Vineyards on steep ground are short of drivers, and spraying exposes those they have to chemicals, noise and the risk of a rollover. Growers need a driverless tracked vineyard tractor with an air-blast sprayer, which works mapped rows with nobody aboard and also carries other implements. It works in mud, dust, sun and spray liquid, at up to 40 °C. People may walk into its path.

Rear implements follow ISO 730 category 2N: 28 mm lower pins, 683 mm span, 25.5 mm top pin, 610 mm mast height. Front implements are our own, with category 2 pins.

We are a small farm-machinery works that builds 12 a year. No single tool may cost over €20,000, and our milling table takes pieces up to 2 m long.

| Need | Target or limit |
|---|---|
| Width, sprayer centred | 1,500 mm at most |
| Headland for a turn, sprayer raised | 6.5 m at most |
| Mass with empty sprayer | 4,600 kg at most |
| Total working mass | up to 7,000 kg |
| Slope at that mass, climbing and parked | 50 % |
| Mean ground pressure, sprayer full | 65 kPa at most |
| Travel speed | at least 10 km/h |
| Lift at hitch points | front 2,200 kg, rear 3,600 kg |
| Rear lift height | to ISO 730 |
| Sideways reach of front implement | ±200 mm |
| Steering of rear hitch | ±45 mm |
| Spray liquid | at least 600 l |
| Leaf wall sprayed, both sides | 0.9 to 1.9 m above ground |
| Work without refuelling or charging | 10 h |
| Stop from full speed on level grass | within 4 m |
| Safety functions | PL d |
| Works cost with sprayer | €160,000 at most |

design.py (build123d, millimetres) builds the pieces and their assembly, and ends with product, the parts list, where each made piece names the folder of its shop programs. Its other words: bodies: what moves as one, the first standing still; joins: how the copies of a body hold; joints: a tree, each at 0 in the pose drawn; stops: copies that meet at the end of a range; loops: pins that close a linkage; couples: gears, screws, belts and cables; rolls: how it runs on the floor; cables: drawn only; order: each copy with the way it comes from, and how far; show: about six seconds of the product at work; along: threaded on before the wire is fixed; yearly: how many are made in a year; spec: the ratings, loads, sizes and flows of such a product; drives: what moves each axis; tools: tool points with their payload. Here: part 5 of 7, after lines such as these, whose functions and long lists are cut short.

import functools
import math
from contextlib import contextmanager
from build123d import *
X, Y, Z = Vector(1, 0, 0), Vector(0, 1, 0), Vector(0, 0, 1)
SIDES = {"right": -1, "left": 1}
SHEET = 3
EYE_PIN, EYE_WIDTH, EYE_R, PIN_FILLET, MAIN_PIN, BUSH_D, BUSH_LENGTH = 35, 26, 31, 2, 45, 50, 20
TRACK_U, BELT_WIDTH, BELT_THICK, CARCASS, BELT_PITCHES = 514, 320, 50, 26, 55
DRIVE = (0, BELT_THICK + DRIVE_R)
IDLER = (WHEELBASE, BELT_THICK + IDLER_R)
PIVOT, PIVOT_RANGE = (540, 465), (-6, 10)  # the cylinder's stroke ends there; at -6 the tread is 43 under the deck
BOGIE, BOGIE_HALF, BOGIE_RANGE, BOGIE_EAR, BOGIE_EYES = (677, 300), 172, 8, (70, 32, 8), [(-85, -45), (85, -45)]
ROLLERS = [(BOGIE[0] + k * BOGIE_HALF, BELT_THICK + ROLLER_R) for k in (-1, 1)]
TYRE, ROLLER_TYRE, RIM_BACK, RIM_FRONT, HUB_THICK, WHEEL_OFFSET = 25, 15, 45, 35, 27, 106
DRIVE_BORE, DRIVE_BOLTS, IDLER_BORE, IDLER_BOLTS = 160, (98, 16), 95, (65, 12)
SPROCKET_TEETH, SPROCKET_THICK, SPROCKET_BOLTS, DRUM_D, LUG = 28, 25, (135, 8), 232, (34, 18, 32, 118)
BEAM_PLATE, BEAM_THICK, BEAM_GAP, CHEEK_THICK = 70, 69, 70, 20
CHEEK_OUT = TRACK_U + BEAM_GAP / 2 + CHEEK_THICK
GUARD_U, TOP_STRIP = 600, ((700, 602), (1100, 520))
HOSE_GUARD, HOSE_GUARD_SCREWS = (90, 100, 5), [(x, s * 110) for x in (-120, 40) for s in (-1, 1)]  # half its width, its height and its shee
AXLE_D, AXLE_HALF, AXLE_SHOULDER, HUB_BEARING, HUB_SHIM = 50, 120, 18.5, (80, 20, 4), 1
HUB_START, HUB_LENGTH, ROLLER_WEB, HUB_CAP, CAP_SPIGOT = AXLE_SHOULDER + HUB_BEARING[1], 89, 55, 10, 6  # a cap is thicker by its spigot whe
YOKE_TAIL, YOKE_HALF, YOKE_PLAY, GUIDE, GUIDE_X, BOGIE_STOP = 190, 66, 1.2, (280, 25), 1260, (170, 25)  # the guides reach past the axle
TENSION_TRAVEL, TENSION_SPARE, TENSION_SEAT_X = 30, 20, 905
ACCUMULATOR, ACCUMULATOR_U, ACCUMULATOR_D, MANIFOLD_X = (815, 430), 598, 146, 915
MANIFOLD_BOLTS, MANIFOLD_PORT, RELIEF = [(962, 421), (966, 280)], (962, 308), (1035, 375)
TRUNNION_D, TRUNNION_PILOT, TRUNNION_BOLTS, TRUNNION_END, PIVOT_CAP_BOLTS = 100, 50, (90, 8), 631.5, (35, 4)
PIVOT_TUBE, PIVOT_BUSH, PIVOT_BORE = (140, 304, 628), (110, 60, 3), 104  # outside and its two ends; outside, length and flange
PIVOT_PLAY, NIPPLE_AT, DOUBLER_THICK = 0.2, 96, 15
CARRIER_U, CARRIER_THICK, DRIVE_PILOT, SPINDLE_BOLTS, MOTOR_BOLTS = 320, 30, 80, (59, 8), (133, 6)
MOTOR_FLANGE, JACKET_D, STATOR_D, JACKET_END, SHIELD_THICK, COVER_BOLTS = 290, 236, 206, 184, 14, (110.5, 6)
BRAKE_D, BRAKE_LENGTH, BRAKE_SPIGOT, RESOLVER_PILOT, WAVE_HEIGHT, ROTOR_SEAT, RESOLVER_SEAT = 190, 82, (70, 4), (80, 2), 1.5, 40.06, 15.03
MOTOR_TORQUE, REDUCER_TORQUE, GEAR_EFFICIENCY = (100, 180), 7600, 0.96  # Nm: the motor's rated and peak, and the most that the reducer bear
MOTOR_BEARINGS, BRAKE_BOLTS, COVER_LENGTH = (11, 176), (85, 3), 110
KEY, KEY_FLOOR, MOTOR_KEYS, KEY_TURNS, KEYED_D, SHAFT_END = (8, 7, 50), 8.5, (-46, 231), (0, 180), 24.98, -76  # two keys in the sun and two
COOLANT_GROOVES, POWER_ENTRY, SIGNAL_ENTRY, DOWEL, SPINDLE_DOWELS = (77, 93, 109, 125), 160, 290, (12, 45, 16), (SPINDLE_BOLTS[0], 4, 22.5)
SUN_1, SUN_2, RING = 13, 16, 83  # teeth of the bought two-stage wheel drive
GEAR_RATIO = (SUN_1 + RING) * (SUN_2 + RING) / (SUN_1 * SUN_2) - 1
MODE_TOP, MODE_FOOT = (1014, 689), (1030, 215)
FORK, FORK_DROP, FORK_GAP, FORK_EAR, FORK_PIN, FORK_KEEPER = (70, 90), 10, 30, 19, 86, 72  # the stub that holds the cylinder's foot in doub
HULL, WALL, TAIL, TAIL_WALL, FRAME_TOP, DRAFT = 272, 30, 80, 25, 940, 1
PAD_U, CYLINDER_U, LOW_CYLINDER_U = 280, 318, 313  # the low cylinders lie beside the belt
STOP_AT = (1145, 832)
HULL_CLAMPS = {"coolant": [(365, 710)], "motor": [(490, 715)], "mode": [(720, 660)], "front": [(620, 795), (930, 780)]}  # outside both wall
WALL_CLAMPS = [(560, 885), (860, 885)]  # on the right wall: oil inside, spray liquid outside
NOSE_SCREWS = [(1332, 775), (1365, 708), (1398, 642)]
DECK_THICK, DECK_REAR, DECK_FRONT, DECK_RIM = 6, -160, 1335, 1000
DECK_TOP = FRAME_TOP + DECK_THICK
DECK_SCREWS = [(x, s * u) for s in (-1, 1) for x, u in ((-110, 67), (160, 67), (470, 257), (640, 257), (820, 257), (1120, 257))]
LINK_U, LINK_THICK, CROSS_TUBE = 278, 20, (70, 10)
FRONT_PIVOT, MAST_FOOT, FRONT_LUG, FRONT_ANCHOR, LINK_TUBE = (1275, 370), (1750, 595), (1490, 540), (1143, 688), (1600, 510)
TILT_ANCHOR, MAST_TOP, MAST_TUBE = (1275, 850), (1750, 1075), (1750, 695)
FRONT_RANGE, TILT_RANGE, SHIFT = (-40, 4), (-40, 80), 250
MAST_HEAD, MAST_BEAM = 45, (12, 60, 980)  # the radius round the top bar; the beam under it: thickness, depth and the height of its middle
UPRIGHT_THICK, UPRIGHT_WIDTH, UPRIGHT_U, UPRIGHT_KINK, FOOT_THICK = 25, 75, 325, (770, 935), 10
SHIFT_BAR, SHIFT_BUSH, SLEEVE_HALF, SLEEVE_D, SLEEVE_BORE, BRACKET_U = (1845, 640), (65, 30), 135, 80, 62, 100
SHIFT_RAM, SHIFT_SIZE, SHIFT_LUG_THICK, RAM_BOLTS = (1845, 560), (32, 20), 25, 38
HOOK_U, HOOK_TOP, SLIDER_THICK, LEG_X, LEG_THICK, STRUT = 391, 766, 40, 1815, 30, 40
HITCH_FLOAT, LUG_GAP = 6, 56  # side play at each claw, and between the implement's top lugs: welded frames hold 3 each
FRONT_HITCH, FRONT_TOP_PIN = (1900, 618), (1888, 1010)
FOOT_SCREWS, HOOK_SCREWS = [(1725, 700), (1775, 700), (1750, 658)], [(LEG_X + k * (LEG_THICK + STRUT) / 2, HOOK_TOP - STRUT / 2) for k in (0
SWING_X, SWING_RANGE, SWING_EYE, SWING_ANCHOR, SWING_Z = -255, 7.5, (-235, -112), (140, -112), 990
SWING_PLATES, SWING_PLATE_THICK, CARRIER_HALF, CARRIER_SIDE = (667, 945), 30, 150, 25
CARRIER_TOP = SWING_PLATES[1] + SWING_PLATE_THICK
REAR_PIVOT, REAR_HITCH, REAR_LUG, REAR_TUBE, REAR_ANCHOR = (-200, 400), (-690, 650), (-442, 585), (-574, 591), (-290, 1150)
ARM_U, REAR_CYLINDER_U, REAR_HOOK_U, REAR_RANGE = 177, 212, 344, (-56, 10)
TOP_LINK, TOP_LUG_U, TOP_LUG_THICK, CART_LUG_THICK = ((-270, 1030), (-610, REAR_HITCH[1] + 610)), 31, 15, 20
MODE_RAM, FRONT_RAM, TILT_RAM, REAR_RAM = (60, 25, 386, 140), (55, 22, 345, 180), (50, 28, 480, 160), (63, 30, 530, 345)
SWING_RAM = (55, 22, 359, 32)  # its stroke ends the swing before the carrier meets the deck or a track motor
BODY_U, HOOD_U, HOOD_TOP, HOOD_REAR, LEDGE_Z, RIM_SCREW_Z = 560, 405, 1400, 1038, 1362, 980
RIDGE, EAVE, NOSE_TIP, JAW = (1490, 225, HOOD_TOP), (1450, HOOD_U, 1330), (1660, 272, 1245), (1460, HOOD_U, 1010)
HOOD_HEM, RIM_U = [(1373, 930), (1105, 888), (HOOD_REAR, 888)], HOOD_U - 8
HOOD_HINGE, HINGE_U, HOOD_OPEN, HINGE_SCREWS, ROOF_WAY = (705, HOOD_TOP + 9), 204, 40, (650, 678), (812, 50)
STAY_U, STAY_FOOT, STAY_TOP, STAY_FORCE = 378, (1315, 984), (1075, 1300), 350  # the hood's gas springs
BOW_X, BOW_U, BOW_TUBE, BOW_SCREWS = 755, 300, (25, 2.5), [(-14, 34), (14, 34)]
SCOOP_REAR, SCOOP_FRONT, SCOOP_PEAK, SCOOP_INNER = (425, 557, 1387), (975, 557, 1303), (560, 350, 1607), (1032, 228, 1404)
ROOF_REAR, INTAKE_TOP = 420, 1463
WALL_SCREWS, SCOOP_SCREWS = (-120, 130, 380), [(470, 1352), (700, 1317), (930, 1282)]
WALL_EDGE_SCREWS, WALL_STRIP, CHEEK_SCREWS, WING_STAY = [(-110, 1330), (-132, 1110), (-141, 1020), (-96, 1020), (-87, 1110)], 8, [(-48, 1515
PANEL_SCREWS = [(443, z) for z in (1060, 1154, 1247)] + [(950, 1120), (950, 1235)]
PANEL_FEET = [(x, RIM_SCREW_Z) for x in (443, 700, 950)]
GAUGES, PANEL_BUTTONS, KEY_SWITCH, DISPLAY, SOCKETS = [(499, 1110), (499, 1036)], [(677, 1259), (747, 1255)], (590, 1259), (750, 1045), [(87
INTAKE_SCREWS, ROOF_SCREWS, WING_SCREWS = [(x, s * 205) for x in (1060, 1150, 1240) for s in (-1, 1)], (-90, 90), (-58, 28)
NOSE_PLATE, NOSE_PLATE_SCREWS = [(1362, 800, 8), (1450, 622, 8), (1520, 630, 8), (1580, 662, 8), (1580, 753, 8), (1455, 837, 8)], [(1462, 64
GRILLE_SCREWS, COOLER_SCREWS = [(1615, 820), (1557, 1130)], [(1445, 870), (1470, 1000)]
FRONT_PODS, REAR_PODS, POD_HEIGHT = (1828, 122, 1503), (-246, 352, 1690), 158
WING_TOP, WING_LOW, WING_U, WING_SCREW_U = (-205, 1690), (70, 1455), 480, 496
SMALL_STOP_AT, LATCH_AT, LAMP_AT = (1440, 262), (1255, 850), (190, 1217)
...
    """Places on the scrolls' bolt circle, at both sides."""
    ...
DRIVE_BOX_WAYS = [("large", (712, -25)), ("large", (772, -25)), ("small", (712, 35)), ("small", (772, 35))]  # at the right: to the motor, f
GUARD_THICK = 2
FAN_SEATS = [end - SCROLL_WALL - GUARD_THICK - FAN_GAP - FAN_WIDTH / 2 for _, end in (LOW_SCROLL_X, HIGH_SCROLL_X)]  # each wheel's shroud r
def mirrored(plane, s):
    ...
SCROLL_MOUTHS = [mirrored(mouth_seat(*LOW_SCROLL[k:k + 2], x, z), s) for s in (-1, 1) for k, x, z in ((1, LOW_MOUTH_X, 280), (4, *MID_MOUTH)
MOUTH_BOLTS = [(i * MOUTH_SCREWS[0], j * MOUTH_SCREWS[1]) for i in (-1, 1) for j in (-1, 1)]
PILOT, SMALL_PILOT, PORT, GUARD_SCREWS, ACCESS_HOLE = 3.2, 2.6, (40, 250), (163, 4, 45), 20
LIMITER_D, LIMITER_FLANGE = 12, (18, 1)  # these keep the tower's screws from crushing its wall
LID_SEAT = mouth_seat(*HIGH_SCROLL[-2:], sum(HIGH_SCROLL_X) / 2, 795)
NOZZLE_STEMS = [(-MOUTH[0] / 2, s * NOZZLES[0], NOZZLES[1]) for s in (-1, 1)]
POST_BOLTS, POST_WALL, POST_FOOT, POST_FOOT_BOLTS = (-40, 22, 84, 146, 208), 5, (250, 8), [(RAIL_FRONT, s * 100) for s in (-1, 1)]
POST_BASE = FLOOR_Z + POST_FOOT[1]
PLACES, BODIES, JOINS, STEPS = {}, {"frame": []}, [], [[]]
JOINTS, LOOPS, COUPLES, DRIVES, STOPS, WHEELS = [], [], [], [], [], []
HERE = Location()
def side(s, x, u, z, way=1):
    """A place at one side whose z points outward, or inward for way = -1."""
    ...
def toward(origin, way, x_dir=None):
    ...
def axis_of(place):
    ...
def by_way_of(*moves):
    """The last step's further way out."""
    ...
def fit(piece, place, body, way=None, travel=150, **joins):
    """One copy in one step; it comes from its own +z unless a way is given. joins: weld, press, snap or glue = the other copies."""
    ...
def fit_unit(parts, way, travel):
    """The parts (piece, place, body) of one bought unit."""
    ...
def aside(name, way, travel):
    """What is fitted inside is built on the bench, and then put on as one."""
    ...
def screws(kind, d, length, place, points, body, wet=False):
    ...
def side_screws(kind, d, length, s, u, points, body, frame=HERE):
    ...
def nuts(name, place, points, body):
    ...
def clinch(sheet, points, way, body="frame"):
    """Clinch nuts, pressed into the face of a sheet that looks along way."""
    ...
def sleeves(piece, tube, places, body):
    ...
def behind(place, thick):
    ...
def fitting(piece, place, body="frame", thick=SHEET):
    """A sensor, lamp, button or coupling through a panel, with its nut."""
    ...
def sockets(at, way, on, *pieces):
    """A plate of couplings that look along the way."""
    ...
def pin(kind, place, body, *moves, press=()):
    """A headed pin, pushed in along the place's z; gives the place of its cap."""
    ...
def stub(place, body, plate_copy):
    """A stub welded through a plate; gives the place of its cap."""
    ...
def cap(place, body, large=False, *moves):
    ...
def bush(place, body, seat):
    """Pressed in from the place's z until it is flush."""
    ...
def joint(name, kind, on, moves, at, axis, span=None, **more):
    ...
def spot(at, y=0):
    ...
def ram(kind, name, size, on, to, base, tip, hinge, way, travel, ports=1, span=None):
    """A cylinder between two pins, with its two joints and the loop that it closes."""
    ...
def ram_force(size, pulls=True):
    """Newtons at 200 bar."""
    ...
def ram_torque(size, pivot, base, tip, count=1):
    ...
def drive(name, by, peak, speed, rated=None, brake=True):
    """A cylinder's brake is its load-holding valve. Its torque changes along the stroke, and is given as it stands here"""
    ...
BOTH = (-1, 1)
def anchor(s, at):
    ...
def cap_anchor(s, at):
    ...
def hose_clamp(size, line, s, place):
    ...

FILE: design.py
def build_frame():
    frame = fit("Main frame", HERE, "frame")
    for s in BOTH:
        for at in ANCHORS:
            anchor(s, at)
        pad = side(s, PIVOT[0], PAD_U, PIVOT[1])
        fit("Trunnion", pad, "frame", travel=30)
        screws("ISO4762", 16, 50, pad, at_z(ring(*TRUNNION_BOLTS), 20), "frame")
        fit("Large stop", side(s, STOP_AT[0], HULL, STOP_AT[1]), "frame", travel=40)
        for line, spots in HULL_CLAMPS.items():
            for at in spots:
                hose_clamp("large" if line == "motor" else "small", line, s, toward(spot(at, s * HULL), Y * s, -Z if line in ("coolant", "motor") else X))
    for x, z in WALL_CLAMPS:
        hose_clamp("large", "spray", -1, side(-1, x, HULL, z))
        hose_clamp("large", "oil", -1, side(-1, x, HULL - WALL, z, -1))
    for z, way in SWING_SEATS:
        for k in range(2):
            fit("Bush", toward((SWING_X, 0, z), way) * Pos(0, 0, k * BUSH_LENGTH), "frame", travel=50, press=frame)
    with aside("nose", X, 400):
        nose = fit("Nose", HERE, "frame")
        for s in BOTH:
            clinch(nose, on_side(NOSE_PLATE_SCREWS, s * HULL), Y * -s)
        with aside("nose floor", -X, 330):
            floor = fit("Nose floor", HERE, "frame")
            clinch(floor, at_z(BATTERY_FEET, NOSE_FLOOR[2] - SHEET), -Z)
        JOINS.append([floor, nose, "weld"])
        fit("Large grommet", Pos(*BATTERY_WAY, NOSE_FLOOR[2]), "frame", travel=15, press=floor)
        sockets(flip([NOSE_SOCKETS])[0], X, nose, None, "Hose coupling")
        sockets(NOSE_SOCKETS, X, nose, "Power coupling", "Bus coupling", "Stop coupling")
    fit("Cooler pack", HERE, "frame", Z, 500)
    fit("Battery", Pos(*BATTERY_AT, NOSE_FLOOR[2]) * Rot(0, 0, 90), "frame", travel=90)
    by_way_of(X * 200)
    screws("ISO4762", 6, 16, HERE, at_z(BATTERY_FEET, NOSE_FLOOR[2] + BOX_FLANGE), "frame")
    fit("Cooler baffle", HERE, "frame", Z, 40)
    screws("ISO7380", 6, 10, HERE, at_z(BAFFLE_SCREWS, COOLER_Z[1] + SHEET), "frame")
    for at in HEADERS_AT:
        fit("Header tank", Pos(*at, COOLER_Z[1] + SHEET) * Rot(0, 0, 90), "frame")
    screws("ISO4762", 6, 16, HERE, at_z(HEADER_FEET, COOLER_Z[1] + SHEET + BOX_FLANGE), "frame")
    with aside("nose grille", X, 120):
        grille = fit("Nose grille", HERE, "frame")
        for s in BOTH:
            clinch(grille, on_side(GRILLE_SCREWS, s * (HULL - SHEET)), Y * -s)
    for s in BOTH:
        side_screws("ISO7380", 8, 16, s, NOSE_U, NOSE_SCREWS + COOLER_SCREWS, "frame")
        side_screws("ISO7380", 6, 10, s, NOSE_U, GRILLE_SCREWS, "frame")
        fit("Nose plate", Pos(0, s * (NOSE_U + SHEET / 2), 0), "frame", Y * s, 20)
        side_screws("ISO7380", 6, 10, s, NOSE_U + SHEET, NOSE_PLATE_SCREWS, "frame")


def build_front_linkage():
    links, mast, carriage = "front links", "front mast", "front carriage"
    flat = lambda s, u, thick: Pos(0, s * (u + thick / 2), 0)
    with aside("front links", X, 500):
        tube = fit("Link tube", side(1, LINK_TUBE[0], 0, LINK_TUBE[1]), links)
        plates = {s: fit("Front link", flat(s, LINK_U, LINK_THICK), links, Y * s, weld=tube) for s in BOTH}
        lugs = {s: stub(side(s, FRONT_LUG[0], LINK_U, FRONT_LUG[1]), links, plates[s]) for s in BOTH}
        for s in BOTH:
            for x, z in (FRONT_PIVOT, MAST_FOOT):
                bush(side(s, x, LINK_U + LINK_THICK, z), links, plates[s])
    joint("front lift", "hinge", "frame", links, spot(FRONT_PIVOT), -Y, FRONT_RANGE)
    for name, s in SIDES.items():
        cap(pin("pivot", side(s, FRONT_PIVOT[0], HULL - WALL, FRONT_PIVOT[1]), "frame", Z * 900, press="Main frame-1"), "frame", True)
        lift = ram("Short", f"{name} front ram", FRONT_RAM, "frame", links, spot(FRONT_ANCHOR, s * LOW_CYLINDER_U), spot(FRONT_LUG, s * LOW_CYLINDER_U), Y, Y * s, 60, -1)
        cap_anchor(s, FRONT_ANCHOR)
        cap(lugs[s], links)
    drive("front lift", lift, ram_torque(FRONT_RAM, FRONT_PIVOT, FRONT_ANCHOR, FRONT_LUG, 2), 16)

    with aside("front mast", X, 300):
        tube = fit("Mast tube", side(1, MAST_TUBE[0], 0, MAST_TUBE[1]), mast)
        brackets = [fit("Sleeve bracket", Pos(0, s * BRACKET_U, 0), mast, Y * s, 250, weld=tube) for s in BOTH]
        guide = fit("Shift sleeve", side(1, SHIFT_BAR[0], 0, SHIFT_BAR[1]), mast, travel=280, weld=brackets)
        uprights = {s: fit("Upright", Pos(MAST_FOOT[0], 0, 0) * Rot(0, 0, 90 - 90 * s), mast, Y * s, weld=tube) for s in BOTH}
        fit("Mast beam", Pos(MAST_TOP[0] - MAST_BEAM[0], 0, MAST_BEAM[2]) * Rot(0, 0, 90), mast, -X, weld=list(uprights.values()))
        for s in BOTH:
            fit("Foot plate", flat(s, UPRIGHT_U, FOOT_THICK), mast, Y * s, weld=uprights[s])
            side_screws("ISO4762", 10, 25, s, UPRIGHT_U + FOOT_THICK, FOOT_SCREWS, mast)
        for s in BOTH:
            fit("Shift bush", side(s, SHIFT_BAR[0], SLEEVE_HALF - SHIFT_BUSH[1], SHIFT_BAR[1]), mast, travel=35, press=guide)
        line = side(1, SHIFT_RAM[0], 0, SHIFT_RAM[1])
        shift = fit_unit([("Shift barrel", line, mast), ("Shift rod", line, carriage)], Y, 560)
        screws("ISO4762", 10, 25, line, at_z(ring(RAM_BOLTS, 2), BRACKET_U + 18), mast)
        with aside("front carriage", X, 200):
            slider = fit("Slider", HERE, carriage)
            legs = {s: fit("Carriage leg", Pos(LEG_X, 0, 0) * Rot(0, 0, 90 * s), carriage, Y * s, weld=slider) for s in BOTH}
            strut = fit("Carriage strut", side(1, LEG_X + (LEG_THICK + STRUT) / 2, 0, HOOK_TOP - STRUT / 2), carriage, X, weld=list(legs.values()))
            for s in BOTH:
                hook = fit("Front hook", flat(s, HOOK_U, LINK_THICK), carriage, Y * s, weld=[legs[s], strut])
                side_screws("ISO4762", 10, 35, s, HOOK_U + LINK_THICK, HOOK_SCREWS, carriage)
            fit("Shift lug", flat(1, SHIFT_ROD_END, SHIFT_LUG_THICK), carriage, Y, weld=hook)
            fit("Shift bush", side(1, MAST_TOP[0], -SHIFT_BUSH[1] / 2, MAST_TOP[1]), carriage, travel=45, press=slider)
        fit("Top bar", side(1, MAST_TOP[0], 0, MAST_TOP[1]), mast, travel=700, press=uprights[1])
        fit("Shift bar", side(1, SHIFT_BAR[0], 0, SHIFT_BAR[1]), carriage, -Y, 850)
        side_screws("ISO4762", 12, 45, 1, SHIFT_ROD_END + SHIFT_LUG_THICK, [SHIFT_BAR, SHIFT_RAM], carriage)
    joint("mast hinge", "hinge", links, mast, spot(MAST_FOOT), Y)
    joint("front shift", "slide", mast, carriage, spot(SHIFT_BAR), Y, (-SHIFT, SHIFT))
    drive("front shift", shift, round(ram_force(SHIFT_SIZE), -2), 100)
    for name, s in SIDES.items():
        foot = pin("pivot", side(s, MAST_FOOT[0], UPRIGHT_U + FOOT_THICK, MAST_FOOT[1], -1), mast, (-200, 0, -350), press=[uprights[s], f"Foot plate-{BOTH.index(s) + 1}"])
        cap(foot, mast, True, (-200, 0, -350))
        by_way_of((-200, 0, -350))
        tilt = ram("Tilt", "front tilt" if s > 0 else "right tilt ram", TILT_RAM, "frame", mast, spot(TILT_ANCHOR, s * CYLINDER_U), spot(MAST_TOP, s * CYLINDER_U), Y, Y * s, 100, span=TILT_RANGE if s > 0 else None)
        cap_anchor(s, TILT_ANCHOR)
        cap(side(s, MAST_TOP[0], CYLINDER_U + EYE_WIDTH / 2 + 0.5, MAST_TOP[1]), mast)
    drive("front tilt", tilt, round(2 * ram_force(TILT_RAM), -2), 50)


def hub(s, at, seat, holder, body):
    """A live axle on two tapered roller bearings."""
    end = lambda k, z: side(s, at[0], TRACK_U + k * z, at[1], k)
    for k in (1, -1):
        if k < 0:
            fit("Hub shim", end(k, AXLE_SHOULDER - HUB_SHIM), body, travel=130)
        cup, cone = fit_unit([("Hub cup", end(k, AXLE_SHOULDER), holder), ("Hub cone", end(k, AXLE_SHOULDER), body)], Y * s * k, 130)
        if k > 0:
            axle = fit("Wheel axle", end(1, 0), body, Y * -s, 200)
        JOINS.extend([[cup, seat, "press"], [cone, axle, "press"]])
    return lambda k: end(k, HUB_START)


def spoked(kind, place, body, bolts, d):
    with aside(f"{body} {len(PLACES.get(kind + ' wheel', []))}", axis_of(place), 120):
        rim = fit(f"{kind} wheel", place, body)
        tyre_copy = fit(f"{kind} tyre", place, body, glue=rim)
    screws("ISO4762", d, 45, place, at_z(ring(*bolts), HUB_THICK), body)
    return tyre_copy


def roller(place, body, name):
    with aside(name, axis_of(place), 120):
        core = fit("Roller", place, body)
        tyre_copy = fit("Roller tyre", place, body, glue=core)
    fit("Roller cap", place * Pos(0, 0, HUB_LENGTH), body, travel=40)
    screws("ISO4762", 12, 35, place, [(0, 0, HUB_LENGTH + HUB_CAP)], body)
    return tyre_copy


def build_motor(name, place, unit, rotor):
    at, inward = (lambda z: place * Pos(0, 0, z)), axis_of(place)
    back, radial = SHIELD_BACK, lambda r, z: place * toward((r, 0, z), X)
    with aside(f"{name} motor", inward, 5 - SHAFT_END):
        jacket = fit("Motor jacket", place, unit)
        stator = fit("Motor stator", place, unit, travel=160, glue=jacket)
        with aside(f"{name} rotor", inward, 260):
            shaft = fit("Motor shaft", place, rotor)
            magnets = fit("Motor rotor", at(56), rotor, -inward, 230, press=shaft)
            for z, k in zip(MOTOR_BEARINGS, BOTH):
                inner, _ = fit_unit([("Motor bearing inner", at(z), rotor), ("Motor bearing outer", at(z), unit)], inward * k, 125)
                JOINS.append([inner, shaft, "press"])
        flange = fit("Motor flange", place, unit, -inward, 110)
        fit("Shaft seal", at(-12), unit, -inward, 80, press=flange)
        fit("Wave washer", at(MOTOR_BEARINGS[1] + 15), unit, travel=100)
        fit("Motor shield", place, unit, travel=100)
        for seat in (at(z) * Rot(0, 0, turn) for z in MOTOR_KEYS for turn in KEY_TURNS):
            fit("Key", seat, rotor, seat.x_axis.direction, 15)
        fit_unit([("Brake body", at(back), unit), ("Brake disc", at(back), rotor)], inward, 80)
        screws("ISO4762", 8, 100, place, at_z(ring(*BRAKE_BOLTS, 60), back + BRAKE_LENGTH), unit)
        _, pickup = fit_unit([("Resolver stator", at(RESOLVER_Z), unit), ("Resolver rotor", at(RESOLVER_Z), rotor)], inward, 30)
        JOINS.append([pickup, shaft, "press"])
        screws("ISO4762", 4, 10, place, at_z(ring(*RESOLVER_BOLTS, 90), RESOLVER_Z + 3), unit)
        fit("Motor cover", place, unit, travel=COVER_LENGTH)
        screws("ISO4762", 6, 35, place, at_z(ring(*COVER_BOLTS, 30), back + 8), unit)
        fit("Signal gland", radial(COVER_FLAT[0], SIGNAL_ENTRY), unit, travel=15)
        fit("Power gland", radial(JACKET_FLAT[0], POWER_ENTRY), unit, travel=15)
        for z in COOLANT_PORTS:
            fit("Coolant nipple", radial(JACKET_FLAT[0], z), unit, travel=15)
    screws("ISO4762", 10, 50, place, at_z(ring(*MOTOR_BOLTS, 30), 2 * SHIELD_THICK), unit)
    return stator, magnets


def build_track(name, s):
    unit, wheel_body, rotor, planets, bogie, yoke, idler = (f"{name} {part}" for part in ("track frame", "drive wheel", "rotor", "planets", "bogie", "yoke", "idler"))
    out, y = Y * s, s * TRACK_U
    lying = lambda x, z, slope=0: Pos(x, y, z) * Rot(0, slope, 0) * Rot(90, 0, 0)
    on_axle = lambda u, way=1: toward(spot(DRIVE, s * u), out * way, spot(PIVOT) - spot(DRIVE))
    ear_x, ear_z, ear_r = BOGIE_EAR
    stop_z = BOGIE[1] + ear_x * math.sin(math.radians(BOGIE_RANGE)) + ear_z * math.cos(math.radians(BOGIE_RANGE)) + ear_r
    (x0, z0), (x1, z1) = TOP_STRIP
    with aside(f"{name} track unit", out, 720):
        tube = fit("Pivot tube", side(s, PIVOT[0], PIVOT_TUBE[1], PIVOT[1]), unit)
        inner = fit("Track cheek", Pos(0, s * (2 * TRACK_U - CHEEK_OUT + CHEEK_THICK / 2), 0), unit, out, 200, weld=tube)
        spacers = [fit("Guide bar", lying(GUIDE_X, IDLER[1] + k * (YOKE_HALF + YOKE_PLAY + GUIDE[1] / 2)), unit, out, weld=inner) for k in BOTH]
        stop = fit("Bogie stop", lying(BOGIE[0], stop_z + BOGIE_STOP[1] / 2), unit, out, weld=inner)
        spacers += [stop, fit("Tension seat", Pos(TENSION_SEAT_X - 12.5, y, IDLER[1]) * Rot(0, 0, 90), unit, out, weld=inner)]
        spacers.append(fit("Top strip", lying((x0 + x1) / 2, (z0 + z1) / 2 - 8, math.degrees(math.atan2(z0 - z1, x1 - x0))), unit, out, weld=inner))
        outer = fit("Track cheek", Pos(0, s * (CHEEK_OUT - CHEEK_THICK / 2), 0), unit, out, weld=[tube, *spacers])
        fork = toward(spot(MODE_FOOT, s * FORK_END), Z, out)
        fit("Mode stub", fork, unit, -out, 120, weld=[inner, outer])
        fit("Track guard", Pos(0, s * (GUARD_U + 5), 0), unit, out, weld=tube)
        doubler = fit("Carrier doubler", on_axle(SPINDLE_U), unit, -out, weld=tube)
        carrier = fit("Drive carrier", on_axle(CARRIER_U), unit, -out, weld=[tube, doubler])
        for x, z in ring(*SPINDLE_DOWELS):
            fit("Dowel", on_axle(SPINDLE_U + DOWEL[2] - DOWEL[1]) * Pos(x, z), unit, travel=35, press=carrier)
        fit("Grease nipple", toward((PIVOT[0] + PIVOT_TUBE[0] / 2, s * (PIVOT_TUBE[1] + NIPPLE_AT), PIVOT[1]), X), unit, travel=15)
        for u, way in ((PIVOT_TUBE[1], -1), (PIVOT_TUBE[2], 1)):
            fit("Pivot bush", side(s, PIVOT[0], u, PIVOT[1], way), unit, travel=70, press=tube)

        line = toward((TENSION_SEAT_X, y, IDLER[1]), X)
        with aside(yoke, X, 400):
            block_copy = fit("Idler yoke", Pos(spot(IDLER, y)), yoke)
            tensioner = fit_unit([("Tension barrel", line, unit), ("Tension rod", line, yoke)], -X, 40)
            idler_end = hub(s, IDLER, block_copy, yoke, idler)
        screws("ISO4762", 16, 50, behind(line, 25), [(0, 0)], unit)
        with aside(bogie, -Z, 200):
            beam = fit("Bogie", Pos(spot(BOGIE, y)), bogie)
            for k in BOTH:
                bush(side(s, BOGIE[0], TRACK_U + k * BEAM_THICK / 2, BOGIE[1], k), bogie, beam)
            rollers = {f"{name} {which} roller": at for which, at in zip(("rear", "front"), ROLLERS)}
            ends = {body: hub(s, at, beam, bogie, body) for body, at in rollers.items()}
        cap(pin("bogie", side(s, BOGIE[0], 2 * TRACK_U - CHEEK_OUT, BOGIE[1]) * Pos(0, 0, -0.5), unit), unit, True)
        with aside(f"{name} accumulator", out, 100):
            fit("Tension manifold", Pos(0, s * ACCUMULATOR_U, 0), unit)
            fit("Accumulator", toward((MANIFOLD_X, s * ACCUMULATOR_U, ACCUMULATOR[1]), -X), unit, travel=30)
        strap_u = 2 * ACCUMULATOR_U - CHEEK_OUT
        fit("Manifold strap", Pos(0, s * (strap_u + 3), 0), unit, out, 20)
        side_screws("ISO4017", 12, 80, s, strap_u + 6, MANIFOLD_BOLTS, unit)
        valve = side(s, RELIEF[0], CHEEK_OUT, RELIEF[1])
        fit("Relief valve", valve, unit, travel=80)
        screws("ISO4762", 8, 55, valve, at_z(ring(28, 4), 42), unit)

        fixed, turning = on_axle(SPINDLE_U), side(s, DRIVE[0], SPINDLE_U, DRIVE[1])
        seat = lambda at, k: side(s, at[0], TRACK_U + k * WHEEL_OFFSET, at[1], k)
        with aside(f"{name} wheel drive", out, 320):
            gears = fit_unit([("Reducer hub", turning, wheel_body), ("Reducer sun", fixed, rotor), ("Reducer carrier", fixed, planets), ("Reducer spindle", fixed, unit), ("Reducer face seal", fixed * Pos(0, 0, 60.5), unit),
                              *(("Reducer bearing", fixed * Pos(0, 0, z), unit) for z in (72, 102.1))], out, 50)
            fit("Sprocket", Pos(spot(DRIVE, y)), wheel_body, out, 180)
            screws("ISO4762", 16, 45, turning, at_z(ring(*SPROCKET_BOLTS), SPROCKET_SEAT + SPROCKET_THICK), wheel_body)
            spoked("Drive", seat(DRIVE, -1), wheel_body, DRIVE_BOLTS, 12)
        screws("ISO4762", 16, 35, on_axle(CARRIER_U + 17, -1), ring(*SPINDLE_BOLTS), unit)
        motor = build_motor(name, on_axle(CARRIER_U, -1), unit, rotor)

        for k in (-1, 1):
            fit("Idler hub", idler_end(k), idler, travel=100)
            fit("Idler cap", idler_end(k) * Pos(0, 0, HUB_LENGTH), idler, travel=20)
            screws("ISO4762", 12, 35, idler_end(k), [(0, 0, HUB_LENGTH + HUB_CAP)], idler)
        spoked("Idler", seat(IDLER, -1), idler, IDLER_BOLTS, 10)
        for body, end in ends.items():
            roller(end(-1), body, f"{body} inside")
        belt = fit("Track belt", Pos(0, y, 0), unit, out, 340)
        drive_tyre, idler_tyre = spoked("Drive", seat(DRIVE, 1), wheel_body, DRIVE_BOLTS, 12), spoked("Idler", seat(IDLER, 1), idler, IDLER_BOLTS, 10)
        outer_tyres = [roller(end(1), body, f"{body} outside") for body, end in ends.items()]

        joint(f"{name} pivot", "hinge", "frame", unit, spot(PIVOT, y), -Y, PIVOT_RANGE)
        mode = ram("Mode", f"{name} mode ram", MODE_RAM, unit, "frame", spot(MODE_FOOT, s * LOW_CYLINDER_U), spot(MODE_TOP, s * LOW_CYLINDER_U), Y, Z, 80, -1)
        fit("Fork pin", side(s, MODE_FOOT[0], FORK_END, MODE_FOOT[1], -1), unit, travel=FORK_PIN + 5)
        screws("ISO4762", 8, 65, fork * toward((FORK_KEEPER, -FORK[0] / 2, 0), -Y), [(0, 0)], unit)
    end = side(s, PIVOT[0], TRUNNION_END, PIVOT[1])
    fit("Pivot cap", end, "frame", travel=60)
    screws("ISO4762", 10, 30, end, at_z(ring(*PIVOT_CAP_BOLTS), 12), "frame")
    over = side(s, PIVOT[0], GUARD_U + 10, PIVOT[1])
    fit("Hose guard", over, unit)
    screws("ISO7380", 8, 16, over, at_z(HOSE_GUARD_SCREWS, HOSE_GUARD[2]), unit)
    cap_anchor(s, MODE_TOP)

    joint(f"{name} track", "hinge", unit, wheel_body, spot(DRIVE, y), Y)
    for body, part, ratio in ((rotor, gears[1], -GEAR_RATIO), (planets, gears[2], -RING / SUN_2)):
        joint(body, "hinge", unit, body, spot(DRIVE, s * CARRIER_U if body == rotor else y), Y)
        COUPLES.append({"follows": body, "drive": f"{name} track", "ratio": ratio, "between": [part, gears[0]], "unit": True})
    joint(f"{name} tension", "slide", unit, yoke, spot(IDLER, y), X, (-TENSION_TRAVEL, 0))  # the belt stops it here; the cylinder has 20 more for a belt that has stretched
    joint(bogie, "hinge", unit, bogie, spot(BOGIE, y), Y, (-BOGIE_RANGE, BOGIE_RANGE), holds_by="load")
    STOPS.extend({"joint": bogie, "at": k * BOGIE_RANGE, "between": [beam, stop]} for k in BOTH)
    for body, on, at, tyre_copy in ((idler, yoke, IDLER, idler_tyre), *((body, bogie, at, t) for (body, at), t in zip(rollers.items(), outer_tyres))):
        joint(body, "hinge", on, body, spot(at, y), Y)
        COUPLES.append({"follows": body, "drive": f"{name} track", "between": [tyre_copy, drive_tyre], "belt": belt})
    WHEELS.append([f"{name} track", drive_tyre])  # it rolls on the belt, which the sprocket drives by its lugs; the belt is drawn rigid
    rated, peak = (math.floor(torque * GEAR_RATIO * GEAR_EFFICIENCY / 10) * 10 for torque in MOTOR_TORQUE)
    drive(f"{name} track", motor, min(peak, REDUCER_TORQUE), 504, rated)
    drive(f"{name} pivot", mode, ram_torque(MODE_RAM, PIVOT, MODE_TOP, MODE_FOOT), 10)
    drive(f"{name} tension", tensioner, round(ram_force((60, 32), False) * 160 / 200, -2), 20, 20000, False)  # pushed by its accumulator, and held by the check valve up to the relief valve's 160 bar

def build_rear_linkage():
    carrier, arms = "swing carrier", "rear arms"
    upright = lambda at, z: Pos(*at, z)
    fit("Thrust washer", Pos(SWING_X, 0, FRAME_TOP), "frame")
    with aside(carrier, -X, 250):
        plates = [fit("Carrier side", Pos(0, -CARRIER_HALF - CARRIER_SIDE / 2, 0), carrier)]
        decks = [fit("Carrier plate", Pos(0, 0, z), carrier, Y, weld=plates[0]) for z in SWING_PLATES]
        plates.append(fit("Carrier side", Pos(0, CARRIER_HALF + CARRIER_SIDE / 2, 0), carrier, Y, weld=decks))
        cheeks, bosses = dict(zip(BOTH, plates)), {}
        for s in BOTH:
            bosses[s] = fit("Anchor boss", side(s, REAR_ANCHOR[0], CARRIER_HALF, REAR_ANCHOR[1]), carrier, travel=60, weld=cheeks[s])
            fit("Top link lug", Pos(0, s * (TOP_LUG_U + TOP_LUG_THICK / 2), 0), carrier, Z, weld=decks[1])
        heads = {s: pin("boss", side(s, REAR_ANCHOR[0], CARRIER_HALF, REAR_ANCHOR[1]), carrier, press=bosses[s]) for s in BOTH}
        swing_cap = stub(upright(SWING_EYE, CARRIER_TOP - LINK_THICK), carrier, decks[1])
    cap(pin("swing", upright((SWING_X, 0), SWING_PLATES[0]), carrier), carrier, True)
    joint("rear swing", "hinge", "frame", carrier, (SWING_X, 0, FRAME_TOP), Z, (-SWING_RANGE, SWING_RANGE))
    with aside(arms, -X, 400):
        tube = fit("Rear tube", side(1, REAR_TUBE[0], 0, REAR_TUBE[1]), arms)
        plates = {s: fit("Rear arm", Pos(0, s * (ARM_U + LINK_THICK / 2), 0), arms, Y * s, 220, weld=tube) for s in BOTH}
        for s in BOTH:
            fit("Rear hook", Pos(0, s * (REAR_HOOK_U + LINK_THICK / 2), 0), arms, Y * s, weld=tube)
            fit("Tube plug", side(s, REAR_TUBE[0], REAR_HOOK_U + LINK_THICK, REAR_TUBE[1]), arms, travel=25, press=tube)
        lugs = {s: stub(side(s, REAR_LUG[0], ARM_U, REAR_LUG[1]), arms, plates[s]) for s in BOTH}
        for s in BOTH:
            bush(side(s, REAR_PIVOT[0], ARM_U + LINK_THICK, REAR_PIVOT[1]), arms, plates[s])
    joint("rear lift", "hinge", carrier, arms, spot(REAR_PIVOT), Y, REAR_RANGE)  # the bare linkage's range. It is lowered in float, so the tank unit's wheels bear only that unit, and end the travel sooner
    for name, s in SIDES.items():
        cap(pin("arm", side(s, REAR_PIVOT[0], CARRIER_HALF, REAR_PIVOT[1]), carrier, press=cheeks[s]), carrier, True)
        lift = ram("Lift", f"{name} rear ram", REAR_RAM, carrier, arms, spot(REAR_ANCHOR, s * REAR_CYLINDER_U), spot(REAR_LUG, s * REAR_CYLINDER_U), Y, Y * s, 80)
        cap(heads[s], carrier)
        cap(lugs[s], arms)
    drive("rear lift", lift, ram_torque(REAR_RAM, REAR_PIVOT, REAR_ANCHOR, REAR_LUG, 2), 20)
    a, b = map(spot, TOP_LINK)
    fit("Top link", toward((a + b) / 2, b - a, Y.cross(b - a)), "top link", Z)
    cap(pin("link", side(1, a.X, -TOP_LUG_U - TOP_LUG_THICK, a.Z), carrier), carrier)
    joint("top link", "hinge", carrier, "top link", a, Y)

    with aside("deck", Z, 400):
        deck = fit("Deck", HERE, "frame")
        boss = fit("Anchor boss", upright(SWING_ANCHOR, SWING_Z - 62), "frame", travel=60, weld=deck)
        fit("Swing pad", HERE, "frame", -Z, weld=[deck, boss])
        sockets(flip([REAR_SOCKETS])[0], -X, deck, "Hose coupling", "Power coupling", "Stop coupling")
        for s in BOTH:
            fit("Deck skirt", Pos(0, s * (RIM_U + SHEET / 2), 0), "frame", Y * s, 20, weld=deck)
        for at in DECK_WAYS:
            fit("Deck grommet", upright(at, DECK_TOP), "frame", travel=15, press=deck)
        base_cap = pin("boss", upright(SWING_ANCHOR, SWING_Z - 62), "frame", press=boss)
    screws("ISO4762", 10, 25, HERE, at_z(DECK_SCREWS, DECK_TOP), "frame")
    swing = ram("Swing", "swing ram", SWING_RAM, "frame", carrier, Vector(*SWING_ANCHOR, SWING_Z), Vector(*SWING_EYE, SWING_Z), Z, Z, 60, -1)
    cap(base_cap, "frame")
    cap(swing_cap, carrier)
    drive("rear swing", swing, ram_torque(SWING_RAM, (SWING_X, 0), SWING_ANCHOR, SWING_EYE), 5)


def build_inside():
    for x, y, _ in ENGINE_FEET:
        fit("Engine mount", Pos(x, y, DECK_TOP), "frame", travel=30)
        nuts("ISO7040 M12", behind(Pos(x, y, DECK_TOP), DECK_THICK), [(0, 0)], "frame")
    with aside("power unit", Z, 620):
        fit("Engine", HERE, "frame")
        fit("Turbo shield", HERE, "frame", -Y)
        side_screws("ISO4762", 8, 16, -1, BLOCK_U + SHIELD_SHEET, SHIELD_SCREWS, "frame")
        bell = toward((BELL_X, 0, CRANK_Z), -X, Y)
        fit("Generator", bell, "frame", travel=30)
        screws("ISO4762", 10, 35, bell, at_z(ring(*BELL_CIRCLE), 15), "frame")
        for piece, s in (("Pressure pump", -1), ("Coolant pump", 1)):
            pad = toward((PUMP_AT[0], s * PUMP_AT[1], PUMP_AT[2]), -X, Y)
            fit(piece, pad, "frame", travel=8)
            by_way_of(Y * s * 120)
            screws("ISO4762", 10, 30, pad, [(0, z, 14) for _, _, z in PUMP_BOLTS], "frame")
    screws("ISO4017", 12, 30, Pos(0, 0, 16), ENGINE_FEET, "frame")
    fit("Valve stand", Pos(VALVES_X, 0, DECK_TOP), "frame")
    screws("ISO4762", 6, 12, HERE, at_z(STAND_FEET, DECK_TOP + STAND[3]), "frame")
    fit("Valve block", Pos(VALVES_X, 0, STAND_TOP), "frame")
    screws("ISO4762", 6, 16, HERE, at_z(VALVE_FEET, STAND_TOP + 8), "frame")
    for kind, piece in (("inverter", "Inverter"), ("link", "Link unit"), ("computer", "Computer"), ("safety", "Safety controller"), ("control", "Control case")):
        for at in BOXES_AT[kind]:
            place = Pos(*at, DECK_TOP)
            fit(piece, place, "frame", travel=250)
            screws("ISO4762", 6, 10, place, at_z(box_feet(kind), BOX_FLANGE), "frame")
    fit("Valve board", place * Pos(0, 0, BOARD_Z), "frame", travel=80)
    screws("ISO4762", 3, 8, place, at_z(BOARD_POSTS, BOARD_Z + BOARD[2]), "frame")
    fit("Control lid", place * Pos(0, 0, BOXES["control"][2]), "frame")
    screws("ISO4762", 4, 12, place, at_z(LID_SCREWS, BOXES["control"][2] + 4), "frame")
    for name, s in SIDES.items():  # hydraulic oil at the right, 85 l of diesel at the left
        place = Pos(TANK_AT[0], s * TANK_AT[1], DECK_TOP) * Rot(0, 0, 90 - 90 * s)
        with aside(f"{name} tank", Z, 450):
            trough = fit("Tank trough", place, "frame")
            lid = fit("Tank lid", place, "frame", travel=420, weld=trough)
            fit("Tank wall", place * Pos(0, (SHEET - TANK[1]) / 2, 0), "frame", Y * -s, 20, weld=[trough, lid])
            fit("Wall strip", Pos(0, s * (BODY_U - SHEET - WALL_STRIP / 2), 0), "frame", Y * s, 20, weld=trough)
            fit("Filler", place * Pos(*FILLER, TANK[2]), "frame", weld=lid)
            for pieces, k in ((("Suction stub", "Hose stub" if s > 0 else "Oil filter"), s), (("Drain plug",) * 2, -s)):
                for piece, at in zip(pieces, TANK_PORTS):
                    fit(piece, place * toward((k * TANK[0] / 2, *at), X * k, Z), "frame", weld=lid)
        screws("ISO4762", 6, 10, place, at_z(TANK_FEET, SHEET), "frame")


def build_hood():
    body = "hood"
    with aside("roof", Z, 480):
        roof = fit("Roof", HERE, "frame")
        bow = fit("Roof bow", HERE, "frame", -Z, weld=roof)
        feet = [Pos(BOW_X, s * BOW_U, DECK_TOP) * Rot(0, 0, 90 - 90 * s) for s in BOTH]
        for place in feet:
            fit("Bow foot", place, "frame", -Z, 20, weld=bow)
        clinch(roof, at_z(HINGE_NUTS, HOOD_TOP - SHEET), -Z)
        fit("Deck grommet", Pos(*ROOF_WAY, HOOD_TOP), "frame", travel=15, press=roof)
    screws("ISO7380", 6, 10, HERE, [(ROOF_REAR - 20, y, DECK_TOP + SHEET) for y in ROOF_SCREWS], "frame")
    for place in feet:
        screws("ISO4762", 6, 12, place, at_z(BOW_SCREWS, BOW_FOOT), "frame")
    stays = {}
    for name, s in SIDES.items():
        head, foot = spot(STAY_TOP, s * STAY_U), spot(STAY_FOOT, s * STAY_U)
        line, barrel, rod = (foot - head).normalized(), f"{name} stay barrel", f"{name} stay rod"
        stays[s] = fit_unit([("Stay barrel", toward(head, line, Y.cross(line)), barrel), ("Stay rod", toward(foot, line, Y.cross(line)), rod),
                             ("Stay head", toward(head, Y * s), body), ("Stay foot", toward(foot, Y * s), "frame")], Z, 100)
        side_screws("ISO7380", 6, 12, s, RIM_U, [STAY_FOOT], "frame")
        joint(f"{name} stay base", "hinge", "frame", rod, foot, Y)
        joint(f"{name} stay", "slide", rod, barrel, head, -line, (0, STAY_STROKE))
        LOOPS.append({"between": [barrel, body], "at": list(head), "axis": list(Y)})
    latches = {s: toward(spot(LATCH_AT, s * (RIM_U + SHEET)), Y * s, X * -s) for s in BOTH}
    with aside("hood", Z, 650):
        hood = fit("Hood", HERE, body)
        clinch(hood, at_z(INTAKE_SCREWS, HOOD_TOP - SHEET), -Z, body)
        fit("Large grommet", BROW_WAY.location, body, travel=15, press=hood)
        arm = fit("Sensor arm", HERE, body, HOOD_BROW.z_dir, weld=hood)
        for s in BOTH:
            cheek = Pos(0, s * ARM_ROOT[0], ARM_ROOT[1]) * Rot(-s * ARM_LEAN, 0, 0)
            fit("Sensor cheek", cheek * Pos(0, -s * SHEET / 2, 0), body, Y * s, 40, weld=[arm, hood])
            fit("Latch keeper", latches[s], body, travel=20, weld=hood)
            fitting("Antenna pod", Pos(FRONT_PODS[0], s * FRONT_PODS[1], ARM_TOP), body)
            by_way_of((0, -s * 90, -60), X * 250)
            fitting("Side camera", cheek * side(s, ARM_CAMERA[0], 0, up_cheek(*ARM_CAMERA)[1]) * Rot(0, 0, -45 * s), body)
            fitting("Work lamp", toward((NOSE_TIP[0], s * LAMP_AT[0], LAMP_AT[1]), X), body)
            fitting("Stop button", mirrored(Plane(SMALL_STOP, z_dir=HOOD_SHOULDER.z_dir), s).location, body)
        fitting("Safety camera", toward((ARM_FRONT, 0, (ARM_TOP + ARM_CHIN) / 2 - 4), X, Z), body)
        fitting("Junction box", behind(Pos(FRONT_JUNCTION), SHEET), body)
        intake = fit("Intake", HERE, body, Z)
        screws("ISO7380", 6, 10, HERE, at_z(INTAKE_SCREWS, HOOD_TOP + SHEET), body)
        for s in BOTH:
            place = Pos(spot(HOOD_HINGE, s * HINGE_U))
            leaf, _ = fit_unit([("Hinge leaf", place, body), ("Hinge foot", place, "frame")], Z, 40)
            JOINS.append([leaf, intake, "weld"])
    screws("ISO7380", 6, 12, HERE, at_z(HINGE_NUTS, HOOD_TOP + 4), "frame")
    for name, s in SIDES.items():
        side_screws("ISO7380", 6, 10, s, HOOD_U, [STAY_TOP], body)
        place, lever = latches[s], f"{name} latch"
        pair_of = fit_unit([("Hood latch", place, "frame"), ("Latch lever", place, lever)], Y * s, 40)
        nuts("ISO4035 M12", behind(place, SHEET), [(0, 0)], "frame")
        joint(lever, "hinge", "frame", lever, (place * Pos(0, *LATCH_PIVOT)).position, X * -s, (0, LATCH_OPEN), holds_by=pair_of)
        STOPS.extend({"joint": lever, "at": at, "between": pair_of} for at in (0, LATCH_OPEN))
    joint("hood", "hinge", "frame", body, spot(HOOD_HINGE), -Y, (0, HOOD_OPEN), holds_by=stays[1][:2], after={f"{name} latch": LATCH_OPEN for name in SIDES})
    STOPS.extend([{"joint": "hood", "at": 0, "between": [intake, roof]}, {"joint": "hood", "at": HOOD_OPEN, "between": stays[1][:2]}])


def build_body():
    for name, s in SIDES.items():
        n, o = WALL_VENT.z_dir, WALL_VENT.origin - WALL_VENT.z_dir * (SHEET + 1.5)
        with aside(f"{name} wall", Z, 560):
            wall = fit(f"{name.capitalize()} wall", HERE, "frame")
            clinch(wall, on_side(PANEL_SCREWS, s * (BODY_U - SHEET)), Y * -s)
            clinch(wall, [(x, s * WING_SCREW_U, LEDGE_Z - SHEET) for x in WING_SCREWS], -Z)
            fit("Wall grille", toward((o.X, s * o.Y, o.Z), (n.X, s * n.Y, 0), Z.cross(Vector(n.X, s * n.Y, 0))), "frame", (-n.X, -s * n.Y, 0), 20, weld=wall)
        side_screws("ISO7380", 6, 10, s, BODY_U, [(x, RIM_SCREW_Z) for x in WALL_SCREWS] + WALL_EDGE_SCREWS, "frame")
        with aside(f"{name} scoop", Z, 200):
            clinch(fit(f"{name.capitalize()} scoop", HERE, "frame"), on_side(SCOOP_SCREWS, s * (SCOOP_REAR[1] - SHEET)), Y * -s)
        side_screws("ISO7380", 6, 10, s, BODY_U, SCOOP_SCREWS, "frame")
        on_panel = lambda at: side(s, at[0], BODY_U + SHEET, at[1])
        with aside(f"{name} panel", Y * s, 60):
            panel = fit("Hatch" if s > 0 else "Control panel", Pos(0, s * (BODY_U + SHEET / 2), 0), "frame")
            if s > 0:
                fit("Hatch grille", side(s, HATCH_AT[0], BODY_U, HATCH_AT[1], -1), "frame", weld=panel)
            else:
                for piece, spots in (("Gauge", GAUGES), ("Push button", PANEL_BUTTONS), ("Key switch", [KEY_SWITCH]), ("Display", [DISPLAY]), ("Service socket", SOCKETS)):
                    for at in spots:
                        fitting(piece, on_panel(at))
        side_screws("ISO7380", 6, 10, s, BODY_U + SHEET, PANEL_SCREWS, "frame")
        side_screws("ISO7380", 6, 12, s, BODY_U + SHEET, PANEL_FEET, "frame")
    with aside("sensor wing", Z, 200):
        wing = fit("Sensor wing", HERE, "frame")
        fit("Console", WING.location, "frame", weld=wing)
        fit("Camera bracket", HERE, "frame", weld=wing)
        for s in BOTH:
            fit("Wing grille", WING.location * Pos(s * WING_VENT[0], WING_VENT[1], -SHEET - 1.5), "frame", -WING.z_dir, 20, weld=wing)
            fit("Wing stay", Pos(0, s * (WING_U - SHEET - WING_STAY / 2), 0), "frame", -Z, 200)
            side_screws("ISO7380", 6, 10, s, WING_U, CHEEK_SCREWS, "frame")
        for s in BOTH:
            fitting("Antenna pod", Pos(REAR_PODS[0], s * REAR_PODS[1], WING_TOP[1]))
            fitting("Satellite antenna", Pos(REAR_PODS[0], s * GNSS_U, WING_TOP[1]))
            fitting("Safety camera", side(s, WING_CAMERA[0], WING_U, WING_CAMERA[1]))
        fitting("Safety camera", toward(REAR_CAMERA, -X, Z))
        fit("Small grommet", Pos(CAMERA_WAY), "frame", travel=15, press=wing)
        for piece, at in (("Junction box", REAR_JUNCTION), ("Radio receiver", RECEIVER_AT), ("Horn", HORN_AT)):
            fitting(piece, behind(Pos(at), SHEET))
        fitting("Stop button", WING.location * Pos(0, CONSOLE_STOP, CONSOLE[2]))
        fitting("Display", WING.location * Pos(0, -30, CONSOLE[2]))
    screws("ISO7380", 6, 10, HERE, [(x, s * WING_SCREW_U, LEDGE_Z + SHEET) for x in WING_SCREWS for s in BOTH], "frame")


FAN = Pos(spot(FRONT_HITCH)) * Rot(0, -FAN_PITCH, 0)


def bumper_beam(place, body):
    beam, back = fit("Bumper beam", place, body), -place.x_axis.direction
    ribs = [fit("Bumper rib", place * Pos(0, 0, z), body, back, weld=beam) for z in (-RIB_Z - BUMPER_WALL, RIB_Z)]
    for s in BOTH:
        fit("Bumper end", place * Pos(0, s * (BUMPER_HALF - BUMPER_WALL / 2), 0), body, back, weld=[beam, *ribs])
    return [beam, *ribs]


def pad_bumper(place, beam, body):
    fit("Small grommet", place * toward((BUMPER_SWEEP, 0, 0), -X), body, travel=15, press=beam)
    foam = fit("Bumper foam", place, body, place.x_axis.direction, glue=beam)
    fit("Switch strip", place, body, place.x_axis.direction, 200, glue=foam)
    for x, y in RADARS:
        fitting("Safety radar", place * Pos(x, y, RIB_Z + BUMPER_WALL) * Rot(0, 0, math.copysign(RADAR_TURN, y)), body, BUMPER_WALL)
        by_way_of(place.x_axis.direction * -100, axis_of(place) * 400)

def build_fan_unit():
    body, ahead, up = "front carriage", FAN.x_axis.direction, axis_of(FAN)
    leaning = lambda origin, way: FAN * toward(origin, way, Y.cross(Vector(way)))
    along = lambda x, z=FAN_Z: FAN * toward((x, 0, z), X, Y)
    cross_bar = lambda x, z: FAN * toward((x, TUBE / 2 - RAIL_U, z), Y, Z)

    def guard_eye(scroll_x):
        seat = behind(along(scroll_x[1]), SCROLL_WALL)
        fit("Fan guard", seat, body, travel=200)
        screws("TAPPING", 3.5, 9.5, seat, at_z(ring(*GUARD_SCREWS), GUARD_THICK), body)

    with aside("fan unit", Z, 74):
        hoop = fit("Fan hoop", FAN, body)
        rail = fit("Fan rail", FAN, body, ahead, weld=hoop)
        for s in BOTH:
            sleeves("Crush sleeve", rail, [FAN * side(s, x, RAIL_U, RAIL_Z) for x in GUARD_BOLTS], body)
        sleeves("Crush sleeve", rail, [FAN * Pos(*at, RAIL_Z) for at in POST_FOOT_BOLTS], body)
        for x in FLOOR_BARS:
            sleeves("Crush sleeve", fit("Floor bar", cross_bar(x, RAIL_Z), body, up, weld=rail), [FAN * Pos(x, s * FLOOR_BOLT_U, RAIL_Z) for s in BOTH], body)
        slope = math.radians(BRACE_ANGLE)
        for s in BOTH:
            fit("Fan brace", leaning((HOOP_FRONT, s * RAIL_U, BRACE_Z), (math.cos(slope), 0, -math.sin(slope))), body, Y * s, weld=[hoop, rail])
            fit("Fan hitch plate", FAN * Pos(0, s * (HITCH_U + 5), 0), body, Y * s, weld=hoop)
            fit("Fan top lug", FAN * Pos(0, s * (LUG_GAP + HITCH_PLATE) / 2, 0), body, -ahead, weld=hoop)
            fit("Skid", FAN * Pos(0, s * (RAIL_U + 12), 0), body, -up, weld=rail)
        with aside("blower", up, 600):
            floor = fit("Fan floor", FAN, body)
            walls = [fit(piece, FAN * Pos(x, 0, 0), body, up, weld=floor) for piece, x in zip(("Motor bulkhead", "Tower bulkhead"), BULKHEADS)]
            for s in BOTH:
                fit("Bulkhead web", FAN * Pos(0, s * (BULKHEAD_U + WEB_THICK / 2), 0), body, Y * s, weld=[floor, *walls])
                post = fit("Valve post", FAN * Pos(VALVE_POST[0], s * VALVE_POST[1], FLOOR_TOP), body, weld=floor)
                sleeves("Crush sleeve", post, [FAN * side(s, *VALVE_POST[:2], VALVE_POST[2] + z) for z in (-20, 30)], body)
            sleeves("Crush sleeve", walls[1], [FAN * toward((BULKHEADS[1] - TUBE / 2, y, z), -X) for y, z in at_sides(GAP_STAYS)], body)  # these keep the side scroll off it
            with aside("side scroll", up, 620):
                fit("Side scroll", FAN, body)
                guard_eye(LOW_SCROLL_X)
                fit("Fan wheel", along(FAN_SEATS[0]), "fan", -ahead, 180)
            fan = fit_unit([("Fan motor", along(BULKHEADS[0]), body), ("Fan shaft", along(BULKHEADS[0]), "fan")], -ahead, 380)
            for s in BOTH:
                screws("ISO4017", 10, 25, behind(along(BULKHEADS[0]), 14), [at for at in ring(*FAN_MOTOR_BOLTS) if at[0] * s > 0], body)
                by_way_of(Y * s * 60, -ahead * 60, Y * s * 400)
            fit("Fan spacer", along(FAN_SEATS[0] + FAN_WIDTH / 2), "fan", travel=250)
            fit("Fan wheel", along(FAN_SEATS[1]), "fan", travel=120)
            cap(along(FAN_SEATS[1] + FAN_WIDTH / 2), "fan", True)
            with aside("tower", ahead, 200):
                scroll = fit("Tower scroll", FAN, body)
                for y, z in at_sides(TOWER_BOLTS):
                    fit("Limiter", along(HIGH_SCROLL_X[0] + SCROLL_WALL, 0) * Pos(y, z), body, travel=140, press=scroll)
                guard_eye(HIGH_SCROLL_X)
                fit("Air inlet", FAN, body, ahead, weld=scroll)
                collar = fit("Collar", FAN, body, weld=scroll)
                ducts = [FAN * Pos(TOWER_X, 0, 0) * Rot(0, 0, turn) for turn in (0, 180)]
                for place in ducts:
                    fit("Tower duct", place, body, weld=collar)
                fit("Canopy sensor", FAN * toward((COLLAR[1], 0, sum(COLLAR[3:]) / 2), X, Z), body, travel=30)
                seat = FAN * mirrored(LID_SEAT, -1).location
                fit("Inspection lid", seat, body)
                screws("TAPPING", 4.2, 16, seat, at_z(ring(48, 4, 45), 5), body)
            screws("TAPPING", 4.2, 19, behind(along(BULKHEADS[0]), 0), ring(*SCROLL_BOLTS), body)
            screws("ISO7380", 8, 20, along(HIGH_SCROLL_X[0] + SCROLL_WALL + LIMITER_FLANGE[1], 0), at_sides(TOWER_BOLTS), body)
            by_way_of(ahead * 140)
            for y, z in at_sides(TOWER_BOLTS):
                fit("Hole plug", along(HIGH_SCROLL_X[1], 0) * Pos(y, z), body, travel=15, press=scroll)
            tops = [mirrored(Plane((TOWER_X - s * TOP_MOUTH[0], TOWER_HALF, TOP_MOUTH[1]), z_dir=Y), s) for s in BOTH]
            for plane in SCROLL_MOUTHS + tops:
                place = FAN * plane.location
                fit("Air mouth", place, body)
                screws("TAPPING", 4.2, 16, place, at_z(MOUTH_BOLTS, 5), body)
                fit("Spray bar", place, body, -ahead, 20)
                for x, y, z in NOZZLE_STEMS:
                    fit("Nozzle", place * toward((x + 4, y, z), X, Z), body, travel=11)
                    by_way_of(axis_of(place) * 60)
            for piece, s in (("Section valves", -1), ("Sprayer box", 1)):
                place = FAN * side(s, VALVE_POST[0], VALVE_POST[1] + TUBE / 2, VALVE_POST[2])
                fit(piece, place, body)
                screws("ISO4017", 10, 55, behind(place, TUBE), [(0, s * z) for z in (-20, 30)], body)
            fit("Fan inverter", FAN * Pos(*FAN_INVERTER_AT, FLOOR_TOP) * Rot(0, 0, 90), body, ahead, 200)
            screws("ISO4762", 6, 12, FAN, at_z(FAN_INVERTER_FEET, FLOOR_TOP + BOX_FLANGE), body)
            for piece, points, way in (("Drive cover", DRIVE_BOX_SCREWS, ahead), ("Motor cowl", COWL_SCREWS, -ahead)):
                fit(piece, FAN, body, way, 220)
                screws("ISO7380", 6, 10, FAN, at_z(points, FLOOR_TOP + SHEET), body)
            for size, (x, z) in DRIVE_BOX_WAYS:
                fit(f"{size.capitalize()} grommet", FAN * side(-1, x, DRIVE_BOX[2], z), body, travel=15, press="Drive cover-1")
        points = [(x, s * FLOOR_BOLT_U) for x in FLOOR_BARS for s in BOTH]
        screws("ISO4017", 10, 60, FAN, at_z(points, FLOOR_TOP), body)
        nuts("ISO7040 M10", behind(FAN, TUBE - FLOOR_Z), points, body)
        with aside("guard", ahead, 420):
            bar = fit("Guard bar", cross_bar(RAIL_FRONT, GUARD_KNEE[1]), body)
            post = fit("Guard post", FAN * Pos(RAIL_FRONT, 0, POST_BASE), body, -up, weld=bar)
            fit("Post foot", FAN, body, -up, weld=post)
            sleeves("Guard sleeve", post, [FAN * side(1, RAIL_FRONT, 0, z) for z in POST_BOLTS], body)
            for s in BOTH:
                top = fit("Guard rail", leaning((GUARD_KNEE[0], s * RAIL_U, GUARD_KNEE[1]), X), body, Y * s, weld=bar)
                leg = fit("Guard leg", leaning((GUARD_FOOT, s * RAIL_U, FLOOR_Z), (GUARD_KNEE[0] - GUARD_FOOT, 0, GUARD_KNEE[1] - FLOOR_Z)), body, Y * s, weld=top)
                fit("Guard foot", FAN * Pos(0, s * (HITCH_U + 2.5), 0), body, Y * s, weld=leg)
        for s in BOTH:
            side_screws("ISO4017", 10, 60, s, HITCH_U + 5, [(x, RAIL_Z) for x in GUARD_BOLTS], body, FAN)
            nuts("ISO7040 M10", FAN * side(s, 0, HITCH_U - TUBE, RAIL_Z, -1), [(x, 0) for x in GUARD_BOLTS], body)
        screws("ISO4017", 10, 65, FAN, at_z(POST_FOOT_BOLTS, POST_BASE), body)
        nuts("ISO7040 M10", behind(FAN, TUBE - FLOOR_Z), POST_FOOT_BOLTS, body)
        place = FAN * Pos(spot(FRONT_BUMPER))
        with aside("front bumper", ahead, 100):
            beam = bumper_beam(place, body)
            for s in BOTH:
                fit("Front bumper arm", FAN * Pos(0, s * (TUBE / 2 + 6), 0), body, -ahead, weld=beam)
            pad_bumper(place, beam[0], body)
        fit("Guard sleeve", FAN * side(1, BUMPER_CLEVIS[0], 0, BUMPER_CLEVIS[1]), body, up)
        points = [BUMPER_CLEVIS, *((RAIL_FRONT, z) for z in POST_BOLTS)]
        side_screws("ISO4017", 10, 80, -1, TUBE / 2 + 12, points, body, FAN)
        nuts("ISO7040 M10", FAN * side(1, 0, TUBE / 2 + 12, 0), [(x, -z) for x, z in points], body)
        for s in BOTH:
            place = side(s, FRONT_HITCH[0], HITCH_U, FRONT_HITCH[1])
            fit("Front hitch pin", place, body, Y * -s, 50)
            nuts("ISO7040 M20", place, [(0, 0, HITCH_PLATE)], body)
    by_way_of(X * 300)
    place = side(1, FRONT_TOP_PIN[0], -TOP_PIN_GRIP / 2, FRONT_TOP_PIN[1])
    fit("Top hitch pin", place, body, -Y, 110)
    nuts("ISO7040 M20", place, [(0, 0, TOP_PIN_GRIP)], body)
    joint("fan", "hinge", body, "fan", along(BULKHEADS[0]).position, ahead)
    drive("fan", fan, FAN_TORQUE[1], FAN_RPM * 6, FAN_TORQUE[0], False)
